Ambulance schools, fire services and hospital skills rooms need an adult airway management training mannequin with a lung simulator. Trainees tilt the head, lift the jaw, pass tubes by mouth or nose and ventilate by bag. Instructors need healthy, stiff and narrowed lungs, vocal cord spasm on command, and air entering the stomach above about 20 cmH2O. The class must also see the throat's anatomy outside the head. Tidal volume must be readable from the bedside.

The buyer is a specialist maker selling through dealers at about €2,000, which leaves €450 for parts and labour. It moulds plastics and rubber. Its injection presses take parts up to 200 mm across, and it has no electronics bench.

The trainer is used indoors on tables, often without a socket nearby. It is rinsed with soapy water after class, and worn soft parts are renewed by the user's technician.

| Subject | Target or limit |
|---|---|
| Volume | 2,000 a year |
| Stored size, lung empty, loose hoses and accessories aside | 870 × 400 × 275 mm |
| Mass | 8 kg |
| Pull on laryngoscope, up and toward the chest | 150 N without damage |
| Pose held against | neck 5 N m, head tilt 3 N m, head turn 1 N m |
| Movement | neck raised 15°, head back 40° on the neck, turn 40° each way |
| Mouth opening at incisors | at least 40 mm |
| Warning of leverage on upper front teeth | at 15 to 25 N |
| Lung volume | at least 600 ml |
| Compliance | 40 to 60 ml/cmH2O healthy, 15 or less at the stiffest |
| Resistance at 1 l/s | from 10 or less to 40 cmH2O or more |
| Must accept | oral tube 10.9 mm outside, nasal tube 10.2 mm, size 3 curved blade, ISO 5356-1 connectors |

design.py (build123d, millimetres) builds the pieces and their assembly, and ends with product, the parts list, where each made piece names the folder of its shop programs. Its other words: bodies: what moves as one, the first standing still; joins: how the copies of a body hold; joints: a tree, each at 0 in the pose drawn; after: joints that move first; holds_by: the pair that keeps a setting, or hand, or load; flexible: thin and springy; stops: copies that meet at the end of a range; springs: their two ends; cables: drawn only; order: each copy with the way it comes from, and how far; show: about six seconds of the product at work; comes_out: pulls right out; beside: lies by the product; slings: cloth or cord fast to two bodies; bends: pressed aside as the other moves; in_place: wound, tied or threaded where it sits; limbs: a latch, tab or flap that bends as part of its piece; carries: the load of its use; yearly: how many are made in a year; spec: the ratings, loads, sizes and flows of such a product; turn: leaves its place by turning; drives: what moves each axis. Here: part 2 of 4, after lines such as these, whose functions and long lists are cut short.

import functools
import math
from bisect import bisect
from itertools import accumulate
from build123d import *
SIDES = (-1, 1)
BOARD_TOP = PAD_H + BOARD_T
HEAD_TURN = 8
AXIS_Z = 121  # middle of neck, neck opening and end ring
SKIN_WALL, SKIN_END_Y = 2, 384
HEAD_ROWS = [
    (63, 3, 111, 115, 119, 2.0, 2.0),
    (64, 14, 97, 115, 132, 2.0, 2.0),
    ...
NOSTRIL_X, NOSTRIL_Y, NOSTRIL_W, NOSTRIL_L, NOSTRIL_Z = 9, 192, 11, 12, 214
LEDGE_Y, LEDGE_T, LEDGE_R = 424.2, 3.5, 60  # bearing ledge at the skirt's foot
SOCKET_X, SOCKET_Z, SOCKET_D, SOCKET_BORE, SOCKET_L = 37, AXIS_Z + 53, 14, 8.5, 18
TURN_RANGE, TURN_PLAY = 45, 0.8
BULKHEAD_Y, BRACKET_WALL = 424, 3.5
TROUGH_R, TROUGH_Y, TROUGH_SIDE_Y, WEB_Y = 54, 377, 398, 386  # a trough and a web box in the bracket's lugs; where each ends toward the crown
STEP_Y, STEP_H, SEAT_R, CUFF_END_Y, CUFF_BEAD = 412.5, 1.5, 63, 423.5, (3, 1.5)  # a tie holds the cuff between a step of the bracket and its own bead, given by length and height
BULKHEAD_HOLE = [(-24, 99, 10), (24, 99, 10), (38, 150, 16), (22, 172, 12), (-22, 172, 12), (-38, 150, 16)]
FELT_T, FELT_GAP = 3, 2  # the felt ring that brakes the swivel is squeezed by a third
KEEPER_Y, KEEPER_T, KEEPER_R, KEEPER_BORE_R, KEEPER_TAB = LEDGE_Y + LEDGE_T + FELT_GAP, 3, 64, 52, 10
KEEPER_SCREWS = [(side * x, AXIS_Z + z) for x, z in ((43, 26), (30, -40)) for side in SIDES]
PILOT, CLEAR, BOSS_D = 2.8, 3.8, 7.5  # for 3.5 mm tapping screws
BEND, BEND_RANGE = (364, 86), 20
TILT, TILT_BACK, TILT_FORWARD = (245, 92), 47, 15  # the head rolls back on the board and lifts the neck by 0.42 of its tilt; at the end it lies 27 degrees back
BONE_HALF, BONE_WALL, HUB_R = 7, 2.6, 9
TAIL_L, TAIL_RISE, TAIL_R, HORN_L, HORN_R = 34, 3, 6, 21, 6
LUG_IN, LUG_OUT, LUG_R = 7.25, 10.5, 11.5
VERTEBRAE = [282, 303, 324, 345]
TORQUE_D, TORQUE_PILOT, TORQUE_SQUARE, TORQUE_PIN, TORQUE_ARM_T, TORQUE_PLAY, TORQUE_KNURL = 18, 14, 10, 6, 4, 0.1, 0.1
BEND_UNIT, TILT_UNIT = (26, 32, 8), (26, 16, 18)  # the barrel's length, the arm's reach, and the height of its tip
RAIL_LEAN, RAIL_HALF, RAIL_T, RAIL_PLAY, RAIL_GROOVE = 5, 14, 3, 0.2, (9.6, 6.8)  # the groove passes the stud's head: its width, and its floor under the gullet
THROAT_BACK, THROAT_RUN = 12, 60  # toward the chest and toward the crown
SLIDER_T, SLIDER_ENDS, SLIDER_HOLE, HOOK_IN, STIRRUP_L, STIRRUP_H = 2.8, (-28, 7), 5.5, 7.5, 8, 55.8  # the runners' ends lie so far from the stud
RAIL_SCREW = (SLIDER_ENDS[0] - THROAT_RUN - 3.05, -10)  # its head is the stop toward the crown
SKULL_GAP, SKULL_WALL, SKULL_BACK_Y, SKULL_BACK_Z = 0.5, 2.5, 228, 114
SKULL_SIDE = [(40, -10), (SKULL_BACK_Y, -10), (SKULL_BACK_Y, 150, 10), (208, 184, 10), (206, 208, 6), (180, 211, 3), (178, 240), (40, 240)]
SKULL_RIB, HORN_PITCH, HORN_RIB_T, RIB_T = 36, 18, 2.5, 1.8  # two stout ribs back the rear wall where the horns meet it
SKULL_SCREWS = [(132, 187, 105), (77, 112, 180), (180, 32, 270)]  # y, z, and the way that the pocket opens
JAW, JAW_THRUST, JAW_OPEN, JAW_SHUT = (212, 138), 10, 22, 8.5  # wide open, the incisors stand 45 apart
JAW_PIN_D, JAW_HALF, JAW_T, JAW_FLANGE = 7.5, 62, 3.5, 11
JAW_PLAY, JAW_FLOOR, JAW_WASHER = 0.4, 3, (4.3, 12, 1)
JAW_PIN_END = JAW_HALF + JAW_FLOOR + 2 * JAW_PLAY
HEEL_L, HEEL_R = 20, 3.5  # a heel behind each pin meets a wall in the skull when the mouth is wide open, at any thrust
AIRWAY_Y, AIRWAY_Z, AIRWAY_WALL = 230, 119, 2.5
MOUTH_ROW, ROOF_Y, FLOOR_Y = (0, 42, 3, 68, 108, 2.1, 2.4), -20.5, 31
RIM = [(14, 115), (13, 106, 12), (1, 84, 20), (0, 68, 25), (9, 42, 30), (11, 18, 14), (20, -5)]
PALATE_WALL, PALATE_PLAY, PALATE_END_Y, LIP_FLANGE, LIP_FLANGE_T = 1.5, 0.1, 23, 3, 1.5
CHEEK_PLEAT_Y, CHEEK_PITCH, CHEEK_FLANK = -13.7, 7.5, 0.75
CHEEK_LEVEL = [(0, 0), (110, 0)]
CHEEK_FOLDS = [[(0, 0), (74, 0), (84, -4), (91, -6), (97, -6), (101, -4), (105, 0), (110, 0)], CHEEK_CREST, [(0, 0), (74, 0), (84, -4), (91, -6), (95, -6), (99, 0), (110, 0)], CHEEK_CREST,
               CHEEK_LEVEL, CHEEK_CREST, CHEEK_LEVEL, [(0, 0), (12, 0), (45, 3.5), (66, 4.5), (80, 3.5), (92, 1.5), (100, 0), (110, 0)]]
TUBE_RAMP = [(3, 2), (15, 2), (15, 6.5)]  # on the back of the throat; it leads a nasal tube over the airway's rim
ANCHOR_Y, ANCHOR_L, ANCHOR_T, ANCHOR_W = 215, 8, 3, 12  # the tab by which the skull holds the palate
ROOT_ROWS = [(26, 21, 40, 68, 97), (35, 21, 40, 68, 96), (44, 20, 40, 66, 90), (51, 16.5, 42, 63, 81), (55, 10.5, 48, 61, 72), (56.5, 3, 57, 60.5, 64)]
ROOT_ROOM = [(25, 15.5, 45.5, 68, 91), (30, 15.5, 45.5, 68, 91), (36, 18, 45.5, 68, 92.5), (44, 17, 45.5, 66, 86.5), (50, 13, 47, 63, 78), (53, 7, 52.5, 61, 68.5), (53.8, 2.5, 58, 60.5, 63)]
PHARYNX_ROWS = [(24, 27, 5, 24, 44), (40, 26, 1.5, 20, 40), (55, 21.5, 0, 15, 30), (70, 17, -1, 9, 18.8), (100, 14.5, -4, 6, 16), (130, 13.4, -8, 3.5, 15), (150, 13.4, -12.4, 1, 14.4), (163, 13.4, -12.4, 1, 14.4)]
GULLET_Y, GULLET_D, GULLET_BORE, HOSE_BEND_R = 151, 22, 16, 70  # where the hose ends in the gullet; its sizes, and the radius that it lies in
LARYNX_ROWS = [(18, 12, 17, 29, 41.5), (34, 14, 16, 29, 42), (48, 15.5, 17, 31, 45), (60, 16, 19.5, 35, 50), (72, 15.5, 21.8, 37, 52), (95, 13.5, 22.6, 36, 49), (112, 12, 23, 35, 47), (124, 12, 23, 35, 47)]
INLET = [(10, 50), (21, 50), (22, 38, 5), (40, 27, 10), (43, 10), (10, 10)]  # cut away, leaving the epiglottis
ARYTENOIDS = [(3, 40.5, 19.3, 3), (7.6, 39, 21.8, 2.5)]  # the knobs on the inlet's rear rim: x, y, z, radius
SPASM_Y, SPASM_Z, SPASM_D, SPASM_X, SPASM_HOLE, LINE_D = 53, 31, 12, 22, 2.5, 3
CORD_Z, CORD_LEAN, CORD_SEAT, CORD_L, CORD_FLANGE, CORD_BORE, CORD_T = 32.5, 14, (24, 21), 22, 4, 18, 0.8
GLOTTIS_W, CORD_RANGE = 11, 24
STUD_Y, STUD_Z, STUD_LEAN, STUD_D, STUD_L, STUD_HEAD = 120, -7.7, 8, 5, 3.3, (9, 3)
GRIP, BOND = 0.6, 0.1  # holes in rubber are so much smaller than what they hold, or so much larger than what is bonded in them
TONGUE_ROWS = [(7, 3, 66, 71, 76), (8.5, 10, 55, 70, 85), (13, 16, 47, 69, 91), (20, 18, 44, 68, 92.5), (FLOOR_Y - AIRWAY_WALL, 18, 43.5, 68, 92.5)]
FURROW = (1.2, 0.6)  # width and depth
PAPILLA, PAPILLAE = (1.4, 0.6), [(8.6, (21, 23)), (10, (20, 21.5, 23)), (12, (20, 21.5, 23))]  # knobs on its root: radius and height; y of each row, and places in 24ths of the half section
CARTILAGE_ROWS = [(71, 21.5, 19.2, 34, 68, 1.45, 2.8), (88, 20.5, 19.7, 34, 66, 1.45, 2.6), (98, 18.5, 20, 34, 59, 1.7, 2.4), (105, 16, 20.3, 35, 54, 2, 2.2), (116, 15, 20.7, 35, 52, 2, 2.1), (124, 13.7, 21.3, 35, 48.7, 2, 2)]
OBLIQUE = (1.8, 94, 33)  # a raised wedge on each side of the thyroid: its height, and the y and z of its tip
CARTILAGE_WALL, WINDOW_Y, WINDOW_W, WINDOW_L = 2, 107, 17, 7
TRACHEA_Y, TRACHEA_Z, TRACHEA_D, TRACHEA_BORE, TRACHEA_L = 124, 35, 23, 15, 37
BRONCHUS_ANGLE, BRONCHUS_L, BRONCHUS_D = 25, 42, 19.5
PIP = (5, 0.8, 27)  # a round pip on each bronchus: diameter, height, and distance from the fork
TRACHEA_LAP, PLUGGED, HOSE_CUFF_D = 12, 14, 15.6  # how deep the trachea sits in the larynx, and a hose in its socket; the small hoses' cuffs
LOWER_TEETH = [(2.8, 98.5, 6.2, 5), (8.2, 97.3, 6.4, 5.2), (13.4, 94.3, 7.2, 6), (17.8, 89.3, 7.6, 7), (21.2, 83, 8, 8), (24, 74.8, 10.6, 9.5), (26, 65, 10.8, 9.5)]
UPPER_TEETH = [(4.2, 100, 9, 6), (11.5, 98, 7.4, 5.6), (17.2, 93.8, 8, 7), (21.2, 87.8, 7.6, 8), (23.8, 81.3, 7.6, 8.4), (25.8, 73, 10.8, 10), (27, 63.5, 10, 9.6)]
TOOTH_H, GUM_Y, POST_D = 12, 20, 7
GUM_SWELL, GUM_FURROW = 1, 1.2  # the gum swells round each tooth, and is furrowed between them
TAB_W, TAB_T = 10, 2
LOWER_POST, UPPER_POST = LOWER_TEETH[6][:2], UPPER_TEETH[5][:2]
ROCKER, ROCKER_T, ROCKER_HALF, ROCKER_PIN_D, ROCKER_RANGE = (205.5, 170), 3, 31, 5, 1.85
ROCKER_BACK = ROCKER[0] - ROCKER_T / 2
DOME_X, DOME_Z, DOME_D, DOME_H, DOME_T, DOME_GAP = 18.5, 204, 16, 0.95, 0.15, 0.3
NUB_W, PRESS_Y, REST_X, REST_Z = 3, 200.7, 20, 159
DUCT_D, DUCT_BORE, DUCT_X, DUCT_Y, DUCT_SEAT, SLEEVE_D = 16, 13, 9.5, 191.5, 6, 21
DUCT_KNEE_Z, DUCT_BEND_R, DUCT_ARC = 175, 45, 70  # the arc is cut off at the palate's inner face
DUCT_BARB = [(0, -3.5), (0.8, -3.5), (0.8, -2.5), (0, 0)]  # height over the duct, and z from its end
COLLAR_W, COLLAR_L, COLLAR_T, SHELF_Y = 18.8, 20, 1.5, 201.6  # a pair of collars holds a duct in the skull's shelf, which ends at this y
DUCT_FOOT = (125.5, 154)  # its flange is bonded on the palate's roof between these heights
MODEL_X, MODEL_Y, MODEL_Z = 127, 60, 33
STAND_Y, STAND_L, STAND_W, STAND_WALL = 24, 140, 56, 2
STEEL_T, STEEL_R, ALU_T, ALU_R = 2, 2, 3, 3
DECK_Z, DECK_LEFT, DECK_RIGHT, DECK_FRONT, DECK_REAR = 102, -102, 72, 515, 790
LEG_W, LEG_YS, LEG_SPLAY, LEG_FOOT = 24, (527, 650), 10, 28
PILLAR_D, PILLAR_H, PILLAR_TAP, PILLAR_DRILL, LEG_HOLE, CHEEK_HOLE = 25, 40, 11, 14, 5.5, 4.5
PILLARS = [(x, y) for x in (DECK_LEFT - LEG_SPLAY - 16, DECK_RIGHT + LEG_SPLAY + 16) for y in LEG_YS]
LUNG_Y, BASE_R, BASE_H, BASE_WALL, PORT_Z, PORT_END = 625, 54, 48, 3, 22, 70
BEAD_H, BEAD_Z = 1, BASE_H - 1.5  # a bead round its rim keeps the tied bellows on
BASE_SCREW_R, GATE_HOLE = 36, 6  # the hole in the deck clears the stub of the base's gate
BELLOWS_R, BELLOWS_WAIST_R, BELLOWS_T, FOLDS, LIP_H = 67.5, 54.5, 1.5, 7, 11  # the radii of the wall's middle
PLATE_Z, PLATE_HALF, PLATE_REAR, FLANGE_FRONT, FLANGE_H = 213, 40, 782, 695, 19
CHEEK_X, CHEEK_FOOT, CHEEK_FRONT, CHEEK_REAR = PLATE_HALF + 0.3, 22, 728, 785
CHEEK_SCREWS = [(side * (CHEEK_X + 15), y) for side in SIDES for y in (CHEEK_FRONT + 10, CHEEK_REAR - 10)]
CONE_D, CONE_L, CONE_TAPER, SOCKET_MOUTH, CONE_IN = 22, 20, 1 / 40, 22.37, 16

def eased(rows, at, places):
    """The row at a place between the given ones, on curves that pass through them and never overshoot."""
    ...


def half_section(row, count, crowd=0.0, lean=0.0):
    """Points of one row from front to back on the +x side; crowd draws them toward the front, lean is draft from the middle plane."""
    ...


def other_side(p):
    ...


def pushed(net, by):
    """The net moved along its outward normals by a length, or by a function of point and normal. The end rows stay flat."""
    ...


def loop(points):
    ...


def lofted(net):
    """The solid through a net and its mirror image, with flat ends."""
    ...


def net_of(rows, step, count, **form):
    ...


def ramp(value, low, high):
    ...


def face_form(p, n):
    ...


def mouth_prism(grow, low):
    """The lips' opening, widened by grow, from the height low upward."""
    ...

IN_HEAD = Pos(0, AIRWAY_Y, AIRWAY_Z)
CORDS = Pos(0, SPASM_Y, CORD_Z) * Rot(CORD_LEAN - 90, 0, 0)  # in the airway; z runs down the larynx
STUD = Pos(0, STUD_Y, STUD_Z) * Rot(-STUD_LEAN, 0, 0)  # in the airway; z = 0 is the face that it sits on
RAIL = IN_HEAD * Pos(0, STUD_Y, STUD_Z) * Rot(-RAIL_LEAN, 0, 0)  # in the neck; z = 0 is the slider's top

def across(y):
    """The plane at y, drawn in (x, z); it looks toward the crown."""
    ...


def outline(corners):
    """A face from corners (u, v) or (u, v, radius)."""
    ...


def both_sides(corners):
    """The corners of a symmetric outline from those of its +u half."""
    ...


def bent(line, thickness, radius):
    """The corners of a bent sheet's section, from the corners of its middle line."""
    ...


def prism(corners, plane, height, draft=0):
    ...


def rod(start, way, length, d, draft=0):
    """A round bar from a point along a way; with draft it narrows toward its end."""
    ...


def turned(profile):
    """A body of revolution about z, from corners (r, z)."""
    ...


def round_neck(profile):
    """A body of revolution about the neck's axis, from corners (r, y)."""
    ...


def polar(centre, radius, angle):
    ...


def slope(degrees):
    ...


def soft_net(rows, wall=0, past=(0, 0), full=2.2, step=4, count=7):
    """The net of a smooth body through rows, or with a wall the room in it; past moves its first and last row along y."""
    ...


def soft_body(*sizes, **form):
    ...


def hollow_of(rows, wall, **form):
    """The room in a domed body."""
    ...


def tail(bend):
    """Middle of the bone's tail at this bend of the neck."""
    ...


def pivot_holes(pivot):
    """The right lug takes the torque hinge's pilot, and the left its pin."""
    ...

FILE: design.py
def make_neck_bracket(drilled=True):
    """The cream bulkhead behind the ring; its collar carries the cuff and its lugs the neck bone."""
    inside, wall, lean = BULKHEAD_Y - BRACKET_WALL, 2.9, slope(0.6)
    root, rim, top, spigot = inside + 1, STEP_Y - STEP_H, BEND[1] + LUG_R, LEDGE_R - TURN_PLAY / 2
    seat_lean, trough_lean = (BULKHEAD_Y - STEP_Y) * lean, (root - TROUGH_Y) * lean

    def ledge(left, right, y, z, way, end):
        """A drafted bar from the bulkhead, whose face passes through (y, z) and looks against the way."""
        z -= way * (root - y) * lean
        return prism([(left, z), (right, z), (right, z + way * 3.6), (left, z + way * 3.6)], across(root), root - end, 0.6)

    with BuildPart() as bracket:
        add(round_neck([(0, BULKHEAD_Y), (spigot - 2.4, BULKHEAD_Y), (spigot - 2.3, KEEPER_Y), (spigot - 0.1, KEEPER_Y), (spigot, BULKHEAD_Y), (SEAT_R - seat_lean, BULKHEAD_Y),
                        (SEAT_R, STEP_Y + STEP_H), (SEAT_R + STEP_H, STEP_Y), (SEAT_R + STEP_H - 0.02, rim, 0.4), (SEAT_R - wall, rim), (SEAT_R - wall - seat_lean, inside, 1), (0, inside)]))
        # The trough; its sides are cut back, so that the torque hinge's arm slides in
        tube = round_neck([(TROUGH_R, root), (TROUGH_R - trough_lean, TROUGH_Y), (TROUGH_R - 3.6 + trough_lean, TROUGH_Y), (TROUGH_R - 3.6, root)])
        low = BEND[1] - TORQUE_D / 2 - 1
        add(tube & prism([(root, 50), (root, top + 15), (TROUGH_SIDE_Y, top + 1.5, 1), (TROUGH_SIDE_Y, low, 1), (TROUGH_Y - 1, low - 0.5), (TROUGH_Y - 1, 50)], Plane.YZ.offset(-60), 120))
        tip, floor = BEND[0] - LUG_R, AXIS_Z - TROUGH_R + 2
        for side in SIDES:  # lugs
            plan = [(side * x, y) for x, y in ((LUG_IN - 0.6, root), (LUG_OUT + 0.6, root), (LUG_OUT - 0.16, tip), (LUG_IN + 0.1, tip))]
            add(prism(plan, Plane.XY.offset(50), 60) & prism([(root, floor), (root, top + 0.7), (tip, top, 10), (tip, BEND[1] - LUG_R, 10), (TROUGH_Y, floor)], Plane.YZ.offset(-20), 40))
        # The web stops the bone's tail and the hinge's arm; a pad is the tail's other stop, and a ledge the arm's
        (y, z), (down_y, down_z), (_, reach, tip_h), arm_out = tail(0), tail(BEND_RANGE), BEND_UNIT, LUG_OUT + TORQUE_ARM_T + 1.5
        half = math.sqrt((TROUGH_R - 1.2) ** 2 - (AXIS_Z - z - TAIL_R) ** 2)
        add(ledge(-half, half, y, z + TAIL_R, 1, WEB_Y) & prism(both_sides([(arm_out, WEB_Y), (half - 4, TROUGH_SIDE_Y + 1), (60, TROUGH_SIDE_Y + 1), (60, root)]), Plane.XY.offset(50), 60))
        add(ledge(-8.5, 8.5, down_y, down_z - TAIL_R, -1, down_y - 8))
        add(ledge(8.5, arm_out, BEND[0] + reach, BEND[1] + TORQUE_D / 2 - tip_h - TORQUE_PLAY, -1, BEND[0] + reach - 7))
        for x, z in KEEPER_SCREWS:
            add(rod((x, BULKHEAD_Y - 1, z), (0, 1, 0), KEEPER_Y - BULKHEAD_Y + 1, BOSS_D, 1))
            add(rod((x, root, z), (0, -1, 0), 6, BOSS_D, 1))
            add(rod((x, KEEPER_Y, z), (0, -1, 0), 11, PILOT, 0.55), mode=Mode.SUBTRACT)
        add(prism(BULKHEAD_HOLE, across(BULKHEAD_Y + 0.5), BRACKET_WALL + 1), mode=Mode.SUBTRACT)
        if drilled:
            add(pivot_holes(BEND), mode=Mode.SUBTRACT)
    return bracket.part


def keeper_face():
    with BuildSketch() as flat:
        Circle(KEEPER_R)
        with Locations((0, -KEEPER_R)):
            RectangleRounded(KEEPER_TAB, 9, 1)
        Circle(KEEPER_BORE_R, mode=Mode.SUBTRACT)
        for side in SIDES:  # notches pass the ring's sockets
            way = math.degrees(math.atan2(SOCKET_Z - AXIS_Z, side * SOCKET_X))
            with BuildLine(mode=Mode.PRIVATE) as notch:
                CenterArc((0, 0), KEEPER_R + 0.5, way - HEAD_TURN, 2 * HEAD_TURN)
            SlotArc(notch.edge(), SOCKET_D + 1, mode=Mode.SUBTRACT)
        for x, z in KEEPER_SCREWS:
            way = math.degrees(math.atan2(z - AXIS_Z, x))
            with Locations(polar((x, z - AXIS_Z), 3.5, way)):
                SlotCenterToCenter(7, 11, rotation=way)
        with Locations(*[(x, z - AXIS_Z) for x, z in KEEPER_SCREWS]):
            Circle(CLEAR / 2, mode=Mode.SUBTRACT)
    return flat.face()


def make_swivel_keeper():
    """Holds the bracket on the ring's ledge and presses the friction ring"""
    with BuildPart() as keeper:
        extrude(keeper_face(), amount=KEEPER_T, dir=(0, 0, 1))
    return keeper.part


def make_friction_ring():
    """Felt, at its free thickness; it brakes the swivel with about 1 N m"""
    return ring(2 * LEDGE_R, 2 * KEEPER_R, FELT_T)


# ---------------------------------------------------------------- neck bone, skull, jaw
def horn(tilt):
    """Middle of the bone's horn that meets the skull's rear wall at this tilt."""
    meets = math.degrees(math.acos((TILT[0] - SKULL_BACK_Y - HORN_R) / HORN_L))
    return polar(TILT, HORN_L, 180 + math.copysign(meets, tilt) + tilt)


def bone_z(y):
    return TILT[1] + (BEND[1] - TILT[1]) * (y - TILT[0]) / (BEND[0] - TILT[0])


RAIL_TOP = -SLIDER_T - RAIL_PLAY
RAIL_ENDS = (RAIL_SCREW[0] - 5, SLIDER_ENDS[1] + THROAT_BACK + 3)


def on_rail(y, z):
    """A point of the rail's side view, as (y, z) in the neck."""
    return tuple((RAIL * Pos(0, y, z)).position)[1:]


def rail_groove(height=10):
    """It widens toward the top."""
    (width, depth), (first, last) = RAIL_GROOVE, RAIL_ENDS
    return prism(both_sides([(width / 2, -depth), (width / 2 + height * slope(0.7), height - depth)]), across(last + 15), last - first + 22).moved(RAIL)


def square(side, corner):
    return both_sides([(side / 2, way * side / 2, corner) for way in SIDES])


def make_neck_bone():
    """Four vertebrae in one ribbed beam, with the throat's rail on its front; horns and a tail are the stops of its two hinges."""
    pitch, (first, last) = VERTEBRAE[1] - VERTEBRAE[0], RAIL_ENDS
    waists = [y - pitch / 2 for y in VERTEBRAE]

    def beam(inset, top):
        edge = [(TILT[0], HUB_R - 0.2, 0), *(c for waist, y in zip(waists, VERTEBRAE) for c in ((waist, 10, 8), (y, 14, 8))), (BEND[0] - 8, 9.5, 8), (BEND[0], HUB_R - 0.2, 0)]
        (y0, z0), (y1, z1) = on_rail(first + inset, top), on_rail(last - inset, top)
        return [*((y, bone_z(y) - h + inset, r) for y, h, r in edge), (y1, BEND[1]), (y1, z1), (y0, z0), (y0, TILT[1] + 2)]

    arms = [(BEND, tail(0), TAIL_R), *((TILT, horn(tilt), HORN_R) for tilt in (TILT_BACK, -TILT_FORWARD))]  # the tail and the two horns
    with BuildSketch(Plane.YZ.offset(BONE_HALF)) as pockets:
        add(outline(beam(BONE_WALL + 0.1, -RAIL_GROOVE[1] - BONE_WALL)))
        for pivot, tip, radius in arms:
            SlotCenterPoint([0.5 * a + 0.5 * b for a, b in zip(pivot, tip)], tip, 2 * (radius - BONE_WALL))
        with Locations(TILT, BEND):
            Circle(HUB_R + 0.1, mode=Mode.SUBTRACT)
        with Locations(on_rail(*RAIL_SCREW)):
            Circle(BOSS_D / 2 + 0.1, mode=Mode.SUBTRACT)
        with Locations(*[(y, bone_z(y)) for y in waists]):
            Rectangle(2, 60, mode=Mode.SUBTRACT)
    with BuildPart() as bone:
        add(prism(beam(0, RAIL_TOP - 1), Plane.YZ, BONE_HALF - 0.3, 1))
        add([rod((0, *pivot), (1, 0, 0), BONE_HALF, 2 * HUB_R, 1) for pivot in (TILT, BEND)])
        for pivot, tip, radius in arms:
            with BuildSketch(Plane.YZ):
                SlotCenterPoint([(a + b) / 2 for a, b in zip(pivot, tip)], tip, 2 * radius)
            extrude(amount=BONE_HALF - 1, taper=1)
        low, stop = RAIL_TOP - RAIL_T, SLIDER_ENDS[1] + THROAT_BACK
        flange = prism([(first - 0.5, RAIL_TOP), (first - 0.5, low), (last + 0.5, low), (last + 0.5, RAIL_TOP)], Plane.YZ, RAIL_HALF + SLIDER_T, 0.6)
        add((flange - prism([(RAIL_HALF, first - 2), (RAIL_HALF, stop), (30, stop + 0.2), (30, first - 2)], Plane.XY.offset(-10), 10)).moved(RAIL))  # an ear is the stop toward the chest
        add(rod((0, *on_rail(*RAIL_SCREW)), (1, 0, 0), BONE_HALF, BOSS_D, 1))
        add(rail_groove(), mode=Mode.SUBTRACT)
        extrude(pockets.sketch, amount=BONE_HALF - 1.5, dir=(-1, 0, 0), taper=1, mode=Mode.SUBTRACT)
        add(rod((BONE_HALF, *on_rail(*RAIL_SCREW)), (-1, 0, 0), BONE_HALF, PILOT + 0.1, 0.55), mode=Mode.SUBTRACT)
        add([prism(square(TORQUE_SQUARE + TORQUE_PLAY, 1.4), Plane.YZ, BONE_HALF).moved(Pos(0, *pivot)) for pivot in (TILT, BEND)], mode=Mode.SUBTRACT)
        mirror(about=Plane.YZ)
    return bone.part


def make_throat_slider(drilled=True):
    """Two runners hook under the rail. The stirrup closes round gullet and windpipe behind the cartilage, so that cricoid pressure still shuts the gullet on the floor"""
    (first, last), inner = SLIDER_ENDS, RAIL_HALF + RAIL_PLAY
    outer, hook = inner + SLIDER_T, RAIL_TOP - RAIL_T - RAIL_PLAY
    with BuildPart() as slider:
        add(prism(both_sides([(inner, -SLIDER_T), (inner, hook), (HOOK_IN, hook), (HOOK_IN, hook - SLIDER_T), (outer, hook - SLIDER_T, 1.5), (outer, 0)]), across(last), last - first, 0.55))
        with BuildSketch(across(last)):
            add(outline(both_sides([(outer, -SLIDER_T), (outer, STIRRUP_H + SLIDER_T, outer - 1)])))
        extrude(amount=-STIRRUP_L, taper=0.55)
        with BuildSketch(across(last)):
            add(outline(both_sides([(inner, 0), (inner, STIRRUP_H, inner - 1)])))
        extrude(amount=-STIRRUP_L, taper=-0.55, mode=Mode.SUBTRACT)
        gusset = prism([(inner, -1), (outer, -1), (outer, 20), (inner, 20)], across(last), 16, 0.55) & prism([(last, -1), (last, 16), (last - 14, -1)], Plane.YZ, 20)
        add([gusset, gusset.mirror(Plane.YZ)])
        if drilled:
            add(rod((0, 0, 1), (0, 0, -1), SLIDER_T + 2, SLIDER_HOLE), mode=Mode.SUBTRACT)
    return slider.part


@functools.cache
def skull_body(depth=0.0):
    """The right half of the skull's form, or what lies so deep inside it."""
    rows = [row for row in HEAD_ROWS if row[0] < 240]
    net = pushed(net_of(rows, 7, 20, lean=0.025), lambda p, n: min(face_form(p, n), 0) * 0.9 - SKIN_WALL - SKULL_GAP - depth)
    wires = []
    for row in net:
        ends = [Vector(-2, p.Y, p.Z + way * 0.05) for p, way in ((row[0], 1), (row[-1], -1))]
        points = [ends[0], *row[1:-1], ends[1]]
        wires.append(Wire([Edge.make_spline(points, parameters=list(range(len(points)))), Edge.make_line(ends[1], ends[0])]))
    return Solid.make_loft(wires)


def skull_side():
    return prism(SKULL_SIDE, Plane.YZ, 90, 0.8)


def skull_pockets(grow=0.0, floor=4.0):
    pockets = []
    for y, z, way in SKULL_SCREWS:
        with BuildPart() as pocket:
            with BuildSketch(Plane.YZ.offset(floor)):
                SlotCenterPoint(polar((y, z), 15, way), (y, z), 11 + 2 * grow)
            extrude(amount=70, taper=-1)
        pockets.append(pocket.part)
    return pockets


def nub_notch():
    """Cuts the rib back beside the nub that presses a snap dome."""
    return prism([(PRESS_Y, DOME_Z - 4), (PRESS_Y + 15, DOME_Z - 12), (PRESS_Y + 15, DOME_Z + 20), (PRESS_Y, DOME_Z + 20)], Plane.YZ.offset(DOME_X + NUB_W / 2), 60, -0.8)


def seam_notches():
    """The halves close round the nasal ducts, in the rib beside the nub, and round the palate's tab, in the upper rib of the rear wall."""
    r, rib_z = DUCT_D / 2 + 0.1, TILT[1] + HORN_PITCH
    duct = [(-1, DUCT_Y - r - 0.4), (DUCT_X + r, DUCT_Y - r, r - 0.3), (DUCT_X + r, DUCT_Y + r, r - 0.3), (-1, DUCT_Y + r + 0.4)]
    nub = [(-1, SHELF_Y - 0.3), (DOME_X - NUB_W / 2, SHELF_Y), (DOME_X - NUB_W / 2, ROCKER_BACK), (-1, ROCKER_BACK)]
    tab = [(x, ANCHOR_Y + side * (ANCHOR_L / 2 + play)) for side in SIDES for x, play in ((-1, 0.8), (ANCHOR_T / 2 + 0.1, 0.2))[::-side]]
    return [prism(corners, Plane.XY.offset(z - 2), 4) for corners, z in ((duct, DOME_Z), (nub, DOME_Z), (tab, rib_z))]


def tilt_lug(low, high):
    y, z = TILT
    return prism([(SKULL_BACK_Y - 1.5, z - 20), (y + LUG_R, z - 10, 10), (y + LUG_R, z + 10, 10), (SKULL_BACK_Y - 1.5, z + 20)], Plane.YZ.offset(low), high - low)


def jaw_pocket(grow=0.0, floor=JAW_FLOOR):
    """The room for the washer on the jaw's pin, from so far outside the seat's inner face."""
    with BuildPart() as pocket:
        with BuildSketch(Plane.YZ.offset(JAW_HALF + JAW_PLAY + floor)):
            SlotCenterPoint((JAW[0], JAW[1] + JAW_THRUST / 2), JAW, JAW_WASHER[1] + 1 + 2 * grow)
        extrude(amount=20, taper=-1)
    return pocket.part


def heel_stop():
    """A wall along the jaw's thrust, backed by two ribs."""
    y, z = polar(JAW, HEEL_L, -90 - JAW_OPEN)
    face, low, high, x = y - HEEL_R, z - 4, z + JAW_THRUST + 3, JAW_HALF - JAW_T
    back = face - SKULL_WALL
    wall = prism([(back, low), (face, low), (face, high), (back, high)], Plane.YZ.offset(x), 85 - x, -0.55)
    ribs = [prism([(face - 24, at - RIB_T / 2), (back + 1, at - RIB_T / 2), (back + 1, at + RIB_T / 2), (face - 24, at + RIB_T / 2)], Plane.YZ.offset(x + 1), 84 - x, -0.55) for at in (z, z + JAW_THRUST)]
    return [wall, *ribs]


def skull_fittings():
    """Ribs and bosses that stand on the inside of a half."""
    wall = [(SKULL_BACK_Y - 2.8, 0), (SKULL_BACK_Y + 2, 0), (SKULL_BACK_Y + 2, SKULL_BACK_Z), (SKULL_BACK_Y - 2.8, SKULL_BACK_Z)]
    fittings = [prism(wall, Plane.YZ, 85, -0.8)]
    for y0, y1, z, x, t in (*((SKULL_BACK_Y - SKULL_RIB, SKULL_BACK_Y - 1, TILT[1] + side * HORN_PITCH, 0, HORN_RIB_T) for side in SIDES),
                            (PRESS_Y - 22, ROCKER_BACK - DOME_H - DOME_GAP, DOME_Z, 0, RIB_T), (ROCKER[0] - 24, ROCKER_BACK - 0.11, REST_Z, REST_X, RIB_T),
                            (ROCKER[0] - 24, ROCKER[0] - 3.2, ROCKER[1], ROCKER_HALF + 0.4, RIB_T)):
        fittings.append(prism([(y0, z - t / 2), (y1, z - t / 2), (y1, z + t / 2), (y0, z + t / 2)], Plane.YZ.offset(x), 85 - x, -0.55))
    fittings.append(rod((ROCKER_HALF + 0.4, *ROCKER), (1, 0, 0), 50, 8.5, -0.6))  # the rocker's bearing, braced by a rib and a web
    web = [(ROCKER_BACK - 2.2, REST_Z), (ROCKER_BACK - 0.4, REST_Z), (ROCKER_BACK - 0.4, ROCKER[1] - 3), (ROCKER_BACK - 2.2, ROCKER[1] - 3)]
    fittings.append(prism(web, Plane.YZ.offset(ROCKER_HALF + 0.4), 50, -0.55))
    return [*fittings, jaw_pocket(SKULL_WALL, 0), *heel_stop()]


@functools.cache
def skull_half():
    with BuildPart() as room:
        add(skull_body(SKULL_WALL))
        add(skull_pockets(SKULL_WALL, -3), mode=Mode.SUBTRACT)
        for fitting in skull_fittings():
            add(fitting, mode=Mode.SUBTRACT)
    y, z = TILT
    with BuildPart() as half:
        add(skull_body())
        add(skull_side(), mode=Mode.INTERSECT)
        add(room.part, mode=Mode.SUBTRACT)
        add([*skull_pockets(), jaw_pocket(), nub_notch(), *seam_notches()], mode=Mode.SUBTRACT)
        add(tilt_lug(LUG_IN, LUG_OUT))
        for rib_z in (z + side * (TORQUE_D + TORQUE_PLAY + 4) / 2 for side in SIDES):  # they brace the lug, and the torque hinge's arm lies between them
            add(Solid.make_loft([Plane.YZ.offset(x) * outline([(SKULL_BACK_Y - 1.5, rib_z - t), (end, rib_z - t), (end, rib_z + t), (SKULL_BACK_Y - 1.5, rib_z + t)]).outer_wire()
                                 for x, end, t in ((LUG_OUT - 1, y - 4, 2), (32, SKULL_BACK_Y, 1.7))], True))
        r = ROCKER_PIN_D / 2 + 0.125  # the rocker's bore, with its lead-in
        add(turned([(0, 0), (r + 1, 0), (r, 1), (r, 50), (0, 50)]).moved(Pos(ROCKER_HALF, *ROCKER) * Rot(0, 90, 0)), mode=Mode.SUBTRACT)
        with BuildSketch(Plane.YZ.offset(JAW_HALF)):  # the slot lets the jaw be thrust forward
            SlotCenterPoint((JAW[0], JAW[1] + JAW_THRUST / 2), JAW, JAW_PIN_D + 0.25)
        extrude(amount=JAW_FLOOR + 1, taper=-0.6, mode=Mode.SUBTRACT)
    return half.part


def make_skull_right():
    with BuildPart() as skull:
        add(skull_half())
        for y, z, _ in SKULL_SCREWS:
            add(rod((0, y, z), (1, 0, 0), 1.7, 6.2), mode=Mode.SUBTRACT)
            add(rod((0, y, z), (1, 0, 0), 5, CLEAR), mode=Mode.SUBTRACT)
        add(pivot_holes(TILT)[0], mode=Mode.SUBTRACT)
    return skull.part


def make_skull_left():
    with BuildPart() as skull:
        add(skull_half())
        for y, z, _ in SKULL_SCREWS:
            add([rod((3, y, z), (1, 0, 0), 9, BOSS_D, 1), rod((-1.5, y, z), (1, 0, 0), 2, 6)])
            add(rod((-1.5, y, z), (1, 0, 0), 12, PILOT, 0.55), mode=Mode.SUBTRACT)
        mirror(about=Plane.YZ, mode=Mode.REPLACE)
        add(pivot_holes(TILT)[1], mode=Mode.SUBTRACT)
    return skull.part


JAW_PLATE_Y = AIRWAY_Y + FLOOR_Y
RAMUS = [(54, JAW_PLATE_Y + 1), (JAW_HALF, JAW[0] + 5), (JAW_HALF, JAW[0]), (JAW_HALF - 0.15, JAW[0] - 9), (JAW_HALF - 3.1, JAW[0] - 9), (JAW_HALF - 3.4, JAW[0] + 5), (50.4, JAW_PLATE_Y + 1)]
HEEL_PLAN = [RAMUS[4], (70, JAW[0] - 9), (70, JAW[0] + 33), (JAW_HALF - 4, JAW[0] + 33)]  # its inner face runs straight on where the ramus turns inward


def heel():
    y, z = JAW
    tip = (y, z - HEEL_L)
    with BuildPart() as spur:
        with BuildSketch(Plane.YZ):
            add(outline([(y - 6, z), polar(tip, HEEL_R, 187), polar(tip, HEEL_R, -37), (y + 13, z - 8.7, 4), (y + 29, z - 8.4), (y + 29, z)]))
            with Locations(tip):
                Circle(HEEL_R)
        extrude(amount=70)
        add(prism(HEEL_PLAN, Plane.XY, z), mode=Mode.INTERSECT)
    return spur.part


def pin_pilots():
    return [rod((side * JAW_PIN_END, *JAW), (-side, 0, 0), JAW_PIN_END - JAW_HALF + JAW_T, PILOT + 0.1, 0.55) for side in SIDES]


def make_jaw():
    """A flanged U under the floor of the mouth, and two rami, each with a heel and a pivot pin that takes a screw."""
    y, z = JAW
    body = both_sides([(22, 170), (40, 128), (54, 128), (52, 168, 30), (36, 203.5, 40), (14, 224.5, 25)])
    with BuildPart() as jaw:
        with BuildSketch(across(JAW_PLATE_Y)):
            add(outline([*body, (-21, 203, 12), (0, 219.5, 12), (21, 203, 12)]))
            with Locations(*[(side * LOWER_POST[0], AIRWAY_Z + LOWER_POST[1]) for side in SIDES]):
                Circle(CLEAR / 2, mode=Mode.SUBTRACT)
        extrude(amount=-JAW_T)
        for up, thickness, end in ((0, JAW_T + 0.3, 131), (JAW_FLANGE, JAW_T - 0.1, 133)):
            line = both_sides([(51.6 - (end - 131) / 19, end), (49.7, 167.5), (34, 202.2), (13.1, 222.2)])
            with BuildSketch(across(JAW_PLATE_Y + JAW_T + up)):
                add(outline(bent(line, thickness, 26 - thickness / 2)))
        loft(ruled=True)
        side_view = prism([(JAW_PLATE_Y + 1, 129), (JAW_PLATE_Y + 1, 166), (238, 152, 30), (y - 7, z + 7, 7), (y - 7, z - 7, 7)], Plane.YZ, 70)
        ramus = prism(RAMUS, Plane.XY.offset(110), 70) & (side_view + heel())
        r, end = JAW_PIN_D / 2, JAW_PIN_END - JAW_HALF
        pin = turned([(0, -1), (r, -1), (r, end - 0.4), (r - 0.4, end), (0, end)]).moved(Pos(JAW_HALF, y, z) * Rot(0, 90, 0))
        add([ramus, pin, ramus.mirror(Plane.YZ), pin.mirror(Plane.YZ)])
        add(pin_pilots(), mode=Mode.SUBTRACT)
    return jaw.part


# ---------------------------------------------------------------- teeth and tooth alarm
def arch(teeth):
    """Each tooth of a whole arch: x, z, width, depth and the angle of the arch there."""
    row = [(-x, z, w, d) for x, z, w, d in reversed(teeth)] + teeth
    near = [(row[max(k - 1, 0)], row[min(k + 1, len(row) - 1)]) for k in range(len(row))]
    return [(*tooth, math.degrees(math.atan2(b[1] - a[1], b[0] - a[0]))) for tooth, (a, b) in zip(row, near)]


def dental_arch(teeth, post, post_l):
    """Crowns stand up from z = 0, and two screw posts hang below."""
    crowns, posts, hollows = [], [], []
    for x, z, width, depth, angle in arch(teeth):
        blade = 0.9 if depth > 6.5 else 0.6
        heights = [math.sin(math.radians(a)) for a in range(0, 78, 7)]
        sections = [(h / heights[-1], (1 - 0.07 * h) * (1 - h**5) ** 0.28, (1 - (1 - blade) * h) * (1 - h**5) ** 0.3) for h in heights]
        square = [(1, 0), (0.8, 0.8), (0, 1), (-0.8, 0.8), (-1, 0), (-0.8, -0.8), (0, -1), (0.8, -0.8)]
        crowns.append(Solid.make_loft([loop([Vector(u * w * width / 2, v * d * depth / 2, h * TOOTH_H) for u, v in square[2:] + square[:2]]) for h, w, d in sections]).moved(Pos(x, z) * Rot(0, 0, angle)))
        if (abs(x), z) == post:
            posts.append(rod((x, z, 0), (0, 0, -1), post_l, POST_D, 0.6))
            hollows.append(rod((x, z, -post_l), (0, 0, 1), post_l + TOOTH_H - 3, PILOT + 0.1, 0.55))
        else:
            hollows.append(rod((x, z, 0), (0, 0, 1), TOOTH_H - (3 if depth > 6.5 else 6), min(width, depth) - 3.4, 2))
    with BuildPart() as dental:
        add(crowns + posts)
        add(hollows, mode=Mode.SUBTRACT)
    return dental.part


def make_lower_teeth():
    return dental_arch(LOWER_TEETH, LOWER_POST, FLOOR_Y - GUM_Y)


def make_upper_teeth():
    return dental_arch(UPPER_TEETH, UPPER_POST, AIRWAY_Y + ROOF_Y + AIRWAY_WALL - ROCKER[0] - ROCKER_T / 2)


def make_tooth_rocker():
    """Its rib bears the front teeth through the palate. It stops when the domes on its back are flat."""
    y, z = ROCKER
    front = y + ROCKER_T / 2
    with BuildPart() as rocker:
        with BuildSketch(across(ROCKER_BACK)):
            add(outline(both_sides([(18, REST_Z + 4, 3), (18, REST_Z - 4, 2), (ROCKER_HALF, REST_Z - 4, 2), (ROCKER_HALF, DOME_Z + 4, 5), (20, DOME_Z + 14, 8), (8, DOME_Z + 18, 8)])))
            with Locations(*[(side * UPPER_POST[0], AIRWAY_Z + UPPER_POST[1]) for side in SIDES]):
                Circle(CLEAR / 2, mode=Mode.SUBTRACT)
        extrude(amount=-ROCKER_T)
        under_teeth = both_sides([(x, AIRWAY_Z + height) for x, height, _, _ in UPPER_TEETH[4::-2]])
        add(prism(bent(under_teeth, 2.4, 6), across(front), front - AIRWAY_Y - ROOF_Y - 0.2))
        pin = turned([(0, -2), (ROCKER_PIN_D / 2, -2), (ROCKER_PIN_D / 2, 7), (ROCKER_PIN_D / 2 - 1, 8.5), (0, 8.5)]).moved(Pos(ROCKER_HALF, y, z) * Rot(0, 90, 0))
        add([pin, pin.mirror(Plane.YZ)])
    return rocker.part


# ---------------------------------------------------------------- airway
@functools.cache
def mouth_body(wall=0.0):
    _, half, back, mid, front, *full = MOUTH_ROW
    side = half_section((ROOF_Y + wall, half - wall, back + wall, mid, front - wall, *full), 12)
    with BuildPart() as mouth:
        extrude(Face(loop([*side[::-1], *map(other_side, side[1:-1])])), amount=FLOOR_Y - ROOF_Y - 2 * wall, dir=(0, 1, 0))
        fillet(mouth.faces().sort_by(Axis.Y)[-1].edges(), 8 - wall)
        fillet(mouth.faces().sort_by(Axis.Y)[0].edges(), 4 - wall)
    return mouth.part


def mouth_ring(y, out, fold=CHEEK_LEVEL):
    """The mouth's outline at y, so far outside it; with a fold, on a crest or in a valley of the cheeks."""
    _, half, back, mid, front, *full = MOUTH_ROW
    side = half_section((y, half, back, mid, front, *full), 36, crowd=0.45)
    wide = [other_side(side[1]), *side, other_side(side[-2])]
    depths = [eased(fold, p.Z, [z for z, _ in fold])[1] for p in side]
    side = [p + (after - before).cross(Vector(0, 1, 0)).normalized() * (out + depth) for before, p, after, depth in zip(wide, side, wide[2:], depths)]
    return loop([*side[::-1], *map(other_side, side[1:-1])])


def mouth_wall(out):
    return Solid.extrude(Face(mouth_ring(ROOF_Y, out)), (0, FLOOR_Y - ROOF_Y, 0))


def before_rim():
    """All that lies on the palate's side of the airway's rim."""
    return prism([(-60, 160), (RIM[0][0], 160), *RIM, (RIM[-1][0], -60), (-60, -60)], Plane.YZ.offset(-90), 180)


def gum():
    teeth = arch(LOWER_TEETH)
    between = [[(u + v) / 2 for u, v in zip(a, b)] for a, b in zip(teeth, teeth[1:])]
    row = [(teeth[0], 0), *(pair for gap, tooth in zip(between, teeth[1:]) for pair in ((gap, GUM_FURROW), (tooth, 0)))]
    outer = [polar((x, z), d / 2 + GUM_SWELL - furrow, angle + 90) for (x, z, _, d, angle), furrow in row]
    inner = [polar((x, z), d / 2 + 0.4, angle - 90) for x, z, _, d, angle in teeth]
    tips = [polar(teeth[-1][:2], 6.5, teeth[-1][4]), polar(teeth[0][:2], -6.5, teeth[0][4])]
    points = [Vector(x, GUM_Y, z) for x, z in (*outer, tips[0], *inner[::-1], tips[1])]
    return Solid.extrude(Face(Wire([Edge.make_spline(points, periodic=True)])), (0, FLOOR_Y - GUM_Y - 1.5, 0))


def spasm_ports():
    """From each boss into the room round the cords."""
    return [rod((side * (CORD_SEAT[0] / 2 - 1), SPASM_Y, SPASM_Z), (side, 0, 0), SPASM_X, SPASM_HOLE) for side in SIDES]


def cord_seat(grow, low, high):
    """An oval bar along the cords' axis."""
    with BuildPart() as bar:
        with BuildSketch(Plane.XY.offset(low)):
            Ellipse(CORD_SEAT[0] / 2 + grow, CORD_SEAT[1] / 2 + grow)
        extrude(amount=high - low)
    return bar.part


def glottis(grow):
    """The passage between the cords, or with grow their outside: round at both ends, and two arcs at the waist."""
    r, free = CORD_BORE / 2 + grow, CORD_L / 2 - CORD_FLANGE
    rings = []
    for k in range(-4, 5):
        x = r - (CORD_BORE - GLOTTIS_W) / 2 * math.cos(k * math.pi / 8) ** 2
        z = k / 4 * (free + 1)
        rings.append(Wire([Edge.make_three_point_arc((0, -side * r, z), (side * x, 0, z), (0, side * r, z)) for side in SIDES]))
    return Solid.make_loft(rings)


def cord_body():
    end, free = CORD_L / 2, CORD_L / 2 - CORD_FLANGE
    with BuildPart() as body:
        add(glottis(CORD_T))
        add([cord_seat(-BOND / 2, low, high) for low, high in ((-end, -free), (free, end))])
    return body.part


def cord_passage():
    end, free = CORD_L / 2, CORD_L / 2 - CORD_FLANGE
    mouth = turned([(0, free + 1), (CORD_BORE / 2, free + 1), (CORD_BORE / 2 + 0.7, end), (0, end)]).moved(Rot(0, 0, 90))
    with BuildPart() as passage:
        add([glottis(0), mouth, mouth.mirror(Plane.XY)])
    return passage.part


def make_vocal_cords():
    """20 Shore A. Open, it passes a tube of 8 bore and 10.9 outside."""
    with BuildPart() as cords:
        add(cord_body())
        add(cord_passage(), mode=Mode.SUBTRACT)
    return cords.part


def post_holes():
    return [rod((side * LOWER_POST[0], GUM_Y - 1, LOWER_POST[1]), (0, 1, 0), FLOOR_Y - GUM_Y + 2, POST_D - GRIP) for side in SIDES]


def tongue_tabs(play=0.0):
    x, z = LOWER_POST
    half = TAB_W / 2 + play
    return prism(both_sides([(x + half + 10 * play, z - half, 4), (x + half + 10 * play, z + half, 4)]), across(GUM_Y + TAB_T), TAB_T + play)

@functools.cache
def airway_outside():
    with BuildPart() as outside:
        add(mouth_body())
        for rows in (ROOT_ROWS, PHARYNX_ROWS):
            add(soft_body(rows, full=2.2 if rows is ROOT_ROWS else 2))
        add(soft_body(LARYNX_ROWS, full=2))
        add(rod((-SPASM_X, SPASM_Y, SPASM_Z), (1, 0, 0), 2 * SPASM_X, SPASM_D))
        (head_d, head_h), r = STUD_HEAD, STUD_D / 2
        stud = [(0, 2.5), (head_d / 2, 2.5), (head_d / 2, 0.1), (r, 0.1), (r, -STUD_L), (head_d / 2, -STUD_L), (head_d / 2, -STUD_L - 1), (r - 0.5, -STUD_L - head_h), (0, -STUD_L - head_h)]
        add(turned(stud).moved(STUD))
    return outside.part


@functools.cache
def airway_room():
    with BuildPart() as larynx:
        add(soft_body(LARYNX_ROWS[:5], 0.2, full=2))
        add(prism(INLET, Plane.YZ.offset(-20), 40), mode=Mode.SUBTRACT)
        add(rod((1 - SPASM_X, SPASM_Y, SPASM_Z), (1, 0, 0), 2 * SPASM_X - 2, SPASM_D - 0.6))
    with BuildPart() as windpipe:
        add(soft_body(LARYNX_ROWS, AIRWAY_WALL, (1, 1), full=2))
        end = CORD_L / 2
        add(turned([(CORD_BORE / 2 + 0.7, -end - 0.5), (20, -end - 0.5), (20, end + 6), (CORD_BORE / 2 + 4.7, end + 6), (CORD_BORE / 2 + 0.7, end + 2)]).moved(CORDS), mode=Mode.SUBTRACT)
        add(cord_seat(0, -end - 1, end).moved(CORDS))
    with BuildPart() as room:
        add(mouth_body(AIRWAY_WALL))
        add(gum() - tongue_tabs(0.3), mode=Mode.SUBTRACT)
        add(soft_body(PHARYNX_ROWS, AIRWAY_WALL, (0, 1), full=2))
        add(larynx.part, mode=Mode.SUBTRACT)
        add(windpipe.part)
        add(soft_body(ROOT_ROOM, step=3))
        add([Solid.make_sphere(r, Plane.XZ).moved(Pos(side * x, y, z)) for x, y, z, r in ARYTENOIDS for side in SIDES], mode=Mode.SUBTRACT)
        end, _, _, mid, _ = PHARYNX_ROWS[-1]
        add(rod((0, GULLET_Y, mid), (0, 1, 0), end + 2 - GULLET_Y, GULLET_D + BOND))  # the gullet hose's socket
    return room.part


def make_airway():
    """Floor of the mouth, pharynx, larynx with epiglottis, and gullet; one in the head, one on the stand. 30 Shore A."""
    with BuildPart() as airway:
        add(airway_outside())
        add(before_rim(), mode=Mode.SUBTRACT)
        add(airway_room(), mode=Mode.SUBTRACT)
        add(post_holes() + spasm_ports(), mode=Mode.SUBTRACT)
    return airway.part


def palate_holes():
    """For the lips' sleeve, the posts of the upper teeth and the nasal ducts."""
    posts = [rod((side * UPPER_POST[0], ROOF_Y - 1, UPPER_POST[1]), (0, 1, 0), AIRWAY_WALL + 2, POST_D - GRIP) for side in SIDES]
    ducts = [duct_body(DUCT_D + BOND, 1).moved(IN_HEAD.inverse() * Pos(side * DUCT_X, 0, 0)) for side in SIDES]
    return [mouth_prism(SKIN_WALL + BOND / 2, 205).moved(IN_HEAD.inverse()), *posts, *ducts]


def pleated(out, start, end, side):
    """A body with the cheeks' pleats: the outside of the wall (side 1), whose crests are the wider, or its inside (side -1)."""
    stations = []
    for k, fold in enumerate(CHEEK_FOLDS):
        y, flat = CHEEK_PLEAT_Y + k * CHEEK_PITCH / 2, (CHEEK_PITCH / 2 - CHEEK_FLANK + (side if k % 2 else -side) * (PALATE_WALL - 0.1)) / 2
        stations += [(y - flat, fold), (y + flat, fold)]
    level = [(y, CHEEK_LEVEL) for y in (start, stations[0][0] - CHEEK_FLANK, stations[-1][0] + CHEEK_FLANK, end)]
    return Solid.make_loft([mouth_ring(y, out, fold) for y, fold in (*level[:2], *stations, *level[2:])], True)


def palate_outside():
    rib_low = TILT[1] + HORN_PITCH - HORN_RIB_T / 2 - 0.3 - AIRWAY_Z
    tab = both_sides([(ANCHOR_T / 2, MOUTH_ROW[2] - 0.5), (ANCHOR_T / 2, rib_low), (ANCHOR_W / 2, rib_low, 0.8), (ANCHOR_W / 2, rib_low - ANCHOR_T, 0.8)])
    with BuildPart() as outside:
        add(pleated(PALATE_PLAY + PALATE_WALL, ROOF_Y, PALATE_END_Y, 1))
        chamfer(outside.faces().sort_by(Axis.Y)[0].edges(), 1.5)
        add(prism(tab, across(ANCHOR_Y - AIRWAY_Y + ANCHOR_L / 2), ANCHOR_L))
    return outside.part


def palate_room():
    return pleated(PALATE_PLAY, ROOF_Y + AIRWAY_WALL, PALATE_END_Y + 1, -1) - prism(TUBE_RAMP, Plane.YZ.offset(-20), 40)


def make_palate():
    """Roof of the mouth, cheeks and nasopharynx, of 30 Shore A"""
    with BuildPart() as palate:
        add(palate_outside())
        add(palate_room(), mode=Mode.SUBTRACT)
        add(palate_holes(), mode=Mode.SUBTRACT)
    return palate.part


def duct_path():
    with BuildLine(Plane.YZ) as path:
        Line((DUCT_Y, NOSTRIL_Z), (DUCT_Y, DUCT_KNEE_Z))
        CenterArc((DUCT_Y + DUCT_BEND_R, DUCT_KNEE_Z), DUCT_BEND_R, 180, DUCT_ARC)
    return path.wire()


def duct_body(d, past=0):
    """A round bar along the duct, to the palate's inner face or so far past it."""
    with BuildPart() as body:
        with BuildSketch(Plane.XY.offset(NOSTRIL_Z)):
            with Locations((0, DUCT_Y)):
                Circle(d / 2)
        sweep(path=duct_path())
        split(bisect_by=across(AIRWAY_Y + ROOF_Y + AIRWAY_WALL + past))
    return body.part


def make_nasal_duct():
    """Leads from a nostril to the nasopharynx. The skull holds its barbed end upright, and the nose is pressed down on it; a tube's push presses its flange onto the palate. 60 Shore A"""
    with BuildPart() as duct:
        add(duct_body(DUCT_D))
        add(turned([(0, DUCT_BARB[0][1]), *((DUCT_D / 2 + out, z) for out, z in DUCT_BARB[1:]), (0, 0)]).moved(Pos(0, DUCT_Y, NOSTRIL_Z)))
        collar = both_sides([(COLLAR_W / 2, DUCT_Y + side * COLLAR_L / 2, 7) for side in SIDES])
        add([prism(collar, Plane.XY.offset(DOME_Z + side * 1.2), side * COLLAR_T) for side in SIDES])
        add(prism(both_sides([(COLLAR_W / 2, z, 8) for z in DUCT_FOOT]), across(AIRWAY_Y + ROOF_Y - BOND / 2), COLLAR_T))
        add(duct_body(DUCT_BORE, 1), mode=Mode.SUBTRACT)
    return duct.part


def tongue_furrow():
    """Along the middle of its back; it runs out toward the tip and the root."""
    net = [row for row in soft_net(TONGUE_ROWS, full=2.5, step=2) if row[0].Y < TONGUE_ROWS[2][0] + 3]
    floor = [p + (-FURROW[0] / 2, FURROW[1], 0) for p in (*(row[0] for row in net[::-1]), *(row[-1] for row in net))]
    ends = [Vector(p.X, 0, p.Z) for p in (floor[-1], floor[0])]
    return Solid.extrude(Face(Wire([Edge.make_spline(floor), *Wire.make_polygon([floor[-1], *ends, floor[0]], close=False).edges()])), (FURROW[0], 0, 0))


def papillae():
    (r, height), knobs = PAPILLA, []
    for y, places in PAPILLAE:
        row, deeper = (half_section((*eased(TONGUE_ROWS, at, [row[0] for row in TONGUE_ROWS]), 2.5, 2.5), 48) for at in (y, y + 0.5))
        for k in (round(2 * place) for place in places):
            middle = row[k] - (row[k + 1] - row[k - 1]).cross(deeper[k] - row[k]).normalized() * (r - height)
            knobs += [Solid.make_sphere(r, Plane(origin=p, x_dir=(0, 1, 0), z_dir=(1, 0, 0))) for p in (middle, other_side(middle))]
    return knobs


def make_tongue():
    """Its two tabs are clamped under the last molars. 30 Shore A."""
    with BuildPart() as tongue:
        add(soft_body(TONGUE_ROWS, full=2.5, step=2))
        add(tongue_furrow(), mode=Mode.SUBTRACT)
        add([tongue_tabs(), *papillae()])
        add(hollow_of(TONGUE_ROWS, AIRWAY_WALL, full=2.5, step=2), mode=Mode.SUBTRACT)
        add(post_holes(), mode=Mode.SUBTRACT)
    return tongue.part


def cartilage_window():
    with BuildPart() as window:
        with BuildSketch(Plane.XY.offset(TRACHEA_Z + 6)):
            with Locations((0, WINDOW_Y)):
                SlotOverall(WINDOW_W, WINDOW_L)
        extrude(amount=60, taper=-1.5)
    return window.part


def cartilage_notch():
    y, _, _, _, front, *_ = CARTILAGE_ROWS[1]
    return prism([(y + 4, front + 3), (CARTILAGE_ROWS[0][0] + 1, 54), (CARTILAGE_ROWS[0][0] + 1, -30), (20, -30), (20, 120), (y + 4, 120)], Plane.YZ.offset(-70), 140)


def cartilage_body(wall=0, past=(0, 0)):
    height, tip_y, tip_z = OBLIQUE
    net = soft_net(CARTILAGE_ROWS, wall, past, step=2.5, count=16)
    return lofted([[p + (height * ramp(tip_y - p.Y - abs(p.Z - tip_z), 0, 9) * ramp(p.X, 0, 12), 0, 0) for p in row] for row in net])


def cartilage_outside():
    with BuildPart() as outside:
        add(cartilage_body())
        fillet(outside.faces().sort_by(Axis.Y)[-1].edges(), 1)
    return outside.part


def make_cartilage():
    """Thyroid and cricoid cartilage, with the window of the cricothyroid membrane."""
    with BuildPart() as cartilage:
        add(cartilage_outside())
        add(cartilage_body(CARTILAGE_WALL, (-0.5, 0.5)), mode=Mode.SUBTRACT)
        add(cartilage_notch(), mode=Mode.SUBTRACT)
        add(cartilage_window(), mode=Mode.SUBTRACT)
    return cartilage.part


def bronchus_way(side):
    return Vector(side * math.sin(math.radians(BRONCHUS_ANGLE)), math.cos(math.radians(BRONCHUS_ANGLE)), 0)


def trachea_bores(beyond=0):
    """The windpipe's bore, and the two bronchi with the sockets for their hoses."""
    fork, r, socket, end = Vector(0, TRACHEA_L, 0), TRACHEA_BORE / 2, (HOSE_CUFF_D + BOND) / 2, BRONCHUS_L + beyond
    branch = turned([(0, 0), (r, 0), (r, BRONCHUS_L - PLUGGED), (socket, BRONCHUS_L - PLUGGED), (socket, end), (0, end)])
    return [rod((0, -TRACHEA_LAP - beyond, 0), (0, 1, 0), TRACHEA_LAP + TRACHEA_L + 6 + beyond, TRACHEA_BORE + 0.4),
            *(branch.moved(Plane(origin=fork, x_dir=(0, 0, side), z_dir=bronchus_way(side)).location) for side in SIDES)]


def make_trachea():
    """Windpipe and the two bronchi, of 60 Shore A; its collar keeps the cartilage on the larynx."""
    fork, socket = Vector(0, TRACHEA_L, 0), 2 * (LARYNX_ROWS[-1][1] - AIRWAY_WALL)
    with BuildPart() as trachea:
        add(turned([(0, -TRACHEA_LAP), ((socket - BOND) / 2, -TRACHEA_LAP), ((socket - BOND) / 2, 0), (TRACHEA_D / 2 + 1.5, 0), (TRACHEA_D / 2 + 1.5, 1), (TRACHEA_D / 2, 2.5), (TRACHEA_D / 2, TRACHEA_L + 4, 10), (6, TRACHEA_L + 12), (0, TRACHEA_L + 12)]).moved(Rot(-90, 0, 0)))
        r = BRONCHUS_D / 2
        branch = turned([(0, 0), (r, 0), (r, BRONCHUS_L - 9), (r + 1.2, BRONCHUS_L - 7, 1.5), (r + 1.2, BRONCHUS_L - 3, 1.5), (r - 0.3, BRONCHUS_L), (0, BRONCHUS_L)])
        for side in SIDES:
            add(branch.moved(Plane(origin=fork, x_dir=(0, 0, side), z_dir=bronchus_way(side)).location))
            add(rod(fork + bronchus_way(side) * PIP[2], (0, 0, 1), r + PIP[1], PIP[0]))
        for bore in trachea_bores():
            add(bore, mode=Mode.SUBTRACT)
    return trachea.part


def stand_hole():
    return rod((STUD * Pos(0, 0, -2)).position + (0, 0, -3), (0, 0, 1), 6, STUD_D + 0.6, 1)


def stand_wedge(inset):
    floor, y0, y1 = BOARD_TOP - MODEL_Z, STAND_Y, STAND_Y + STAND_L
    top = [(y0 - 5, 0), (60, 0), (150, -12.6), (y1 + 5, -12.6)]
    corners = [(STAND_W / 2 - inset, y0 + inset, 4 - inset), (STAND_W / 2 - inset, y1 - inset, 4 - inset)]
    slab = [(y, z - inset - 0.4) for y, z in top] + [(y1 + 5, floor - 1), (y0 - 5, floor - 1)]
    return prism(both_sides(corners), Plane.XY.offset(floor), 30, 3) & prism(slab, Plane.YZ.offset(-40), 80)


def make_stand():
    """A hollow wedge whose top follows the gullet; two pairs of cheeks, and a hole for its stud, hold the throat model."""
    with BuildPart() as stand:
        add(stand_wedge(0))
        for side in SIDES:
            for x, corners in ((20.6, [(58, -8), (64, 6, 2), (74, 8, 2), (90, -8)]), (14.4, [(104, -12), (105, 1, 1), (114, 0, 1), (115, -12)])):
                plan = [(side * x, -14), (side * (x + 3.2), -14), (side * (x + 2.8), 10), (side * (x + 0.4), 10)]
                add(prism(corners, Plane.YZ.offset(-40), 80) & prism(plan, across(STAND_Y + STAND_L), STAND_L))
        add([stand_wedge(STAND_WALL), stand_hole()], mode=Mode.SUBTRACT)
    return stand.part


# ---------------------------------------------------------------- lung simulator
def chassis_line():
    top, low = DECK_Z - ALU_T / 2, BOARD_TOP + PILLAR_H + ALU_T / 2
    return [(DECK_LEFT - LEG_SPLAY - LEG_FOOT, low), (DECK_LEFT - LEG_SPLAY, low), (DECK_LEFT, top), (DECK_RIGHT, top), (DECK_RIGHT + LEG_SPLAY, low), (DECK_RIGHT + LEG_SPLAY + LEG_FOOT, low)]


def chassis_plan(left, right):
    """The chassis from above, with its legs reaching to left and right."""
    (a, b), half = LEG_YS, LEG_W / 2
    x0, x1, tail = DECK_LEFT + 6, DECK_RIGHT - 6, CHEEK_X + CHEEK_FOOT + 3
    return [(left, a - half, 3), (right, a - half, 3), (right, a + half, 3), (x1, a + half, 1), (x1, b - half, 1), (right, b - half, 3), (right, b + half, 3), (x1, b + half, 1), (x1, b + half + 8, 1),
            (tail, b + half + 16, 5), (tail, DECK_REAR, 5), (-tail, DECK_REAR, 5), (x0, b + half + 30, 5), (x0, b + half, 1), (left, b + half, 3), (left, b - half, 3), (x0, b - half, 1), (x0, a + half, 1), (left, a + half, 3)]


def deck_holes():
    base = [(*polar((0, LUNG_Y), BASE_SCREW_R, 120 * k), CLEAR) for k in range(3)]
    return base + [(0, LUNG_Y, GATE_HOLE)] + [(x, y, CHEEK_HOLE) for x, y in CHEEK_SCREWS]


def make_lung_foot():
    """A post, tapped M5 at both ends."""
    with BuildPart() as post:
        Cylinder(PILLAR_D / 2, PILLAR_H, align=(Align.CENTER, Align.CENTER, Align.MIN))
        chamfer(post.edges().filter_by(GeomType.CIRCLE), 1)
        hole = turned([(0, 0), (2.5, 0), (2.5, PILLAR_TAP), (2.1, PILLAR_TAP), (2.1, PILLAR_DRILL), (0, PILLAR_DRILL + 2.1 / slope(59))])
        add([hole, hole.mirror(Plane.XY.offset(PILLAR_H / 2))], mode=Mode.SUBTRACT)
    return post.part


def make_lung_chassis():
    line = chassis_line()
    with BuildPart() as chassis:
        add(prism(bent(line, ALU_T, ALU_R), across(DECK_REAR + 1), DECK_REAR - DECK_FRONT + 2))
        with BuildSketch():
            add(outline(chassis_plan(line[0][0], line[-1][0])))
            for x, y, d in deck_holes() + [(x, y, LEG_HOLE) for x, y in PILLARS]:
                with Locations((x, y)):
                    Circle(d / 2, mode=Mode.SUBTRACT)
        extrude(amount=DECK_Z + 1, mode=Mode.INTERSECT)
    return chassis.part


def cone_socket(start, way, length, mouth=SOCKET_MOUTH):
    """The room of an ISO 5356-1 socket, from its mouth inward."""
    return rod(start, way, length, mouth, math.degrees(math.atan(CONE_TAPER / 2)))


def port_bore():
    return cone_socket((-PORT_END, 0, PORT_Z), (1, 0, 0), PORT_END - BASE_R + BASE_WALL + 4)


def base_cup(wall=0):
    """The base's outside, with its bead, or with a wall the room in it."""
    neck = BEAD_Z - BEAD_H - 0.5
    low = BASE_R - neck * slope(1)
    if wall:
        return turned([(0, wall), (low - wall, wall, 1), (BASE_R - wall, BASE_H), (0, BASE_H)])
    return turned([(0, 0), (low, 0, 2), (BASE_R, neck), (BASE_R + BEAD_H - 0.1, BEAD_Z - 0.6), (BASE_R + BEAD_H, BEAD_Z), (BASE_R + 0.3, BASE_H), (0, BASE_H)])


def make_lung_base():
    with BuildPart() as base:
        add(base_cup())
        add(rod((-PORT_END, 0, PORT_Z), (1, 0, 0), PORT_END - BASE_R + 2 * BASE_WALL, CONE_D + 5, -0.6))
        add(base_cup(BASE_WALL), mode=Mode.SUBTRACT)
        add(port_bore(), mode=Mode.SUBTRACT)
        for k in range(3):
            spot = polar((0, 0), BASE_SCREW_R, 120 * k)
            add(rod((*spot, 1), (0, 0, 1), 13, BOSS_D, 1))
            add(rod((*spot, 0), (0, 0, 1), 12, PILOT, 0.55), mode=Mode.SUBTRACT)
    return base.part


BELLOWS_Z = DECK_Z + BASE_H - LIP_H
BELLOWS_H = PLATE_Z - ALU_T - BELLOWS_Z
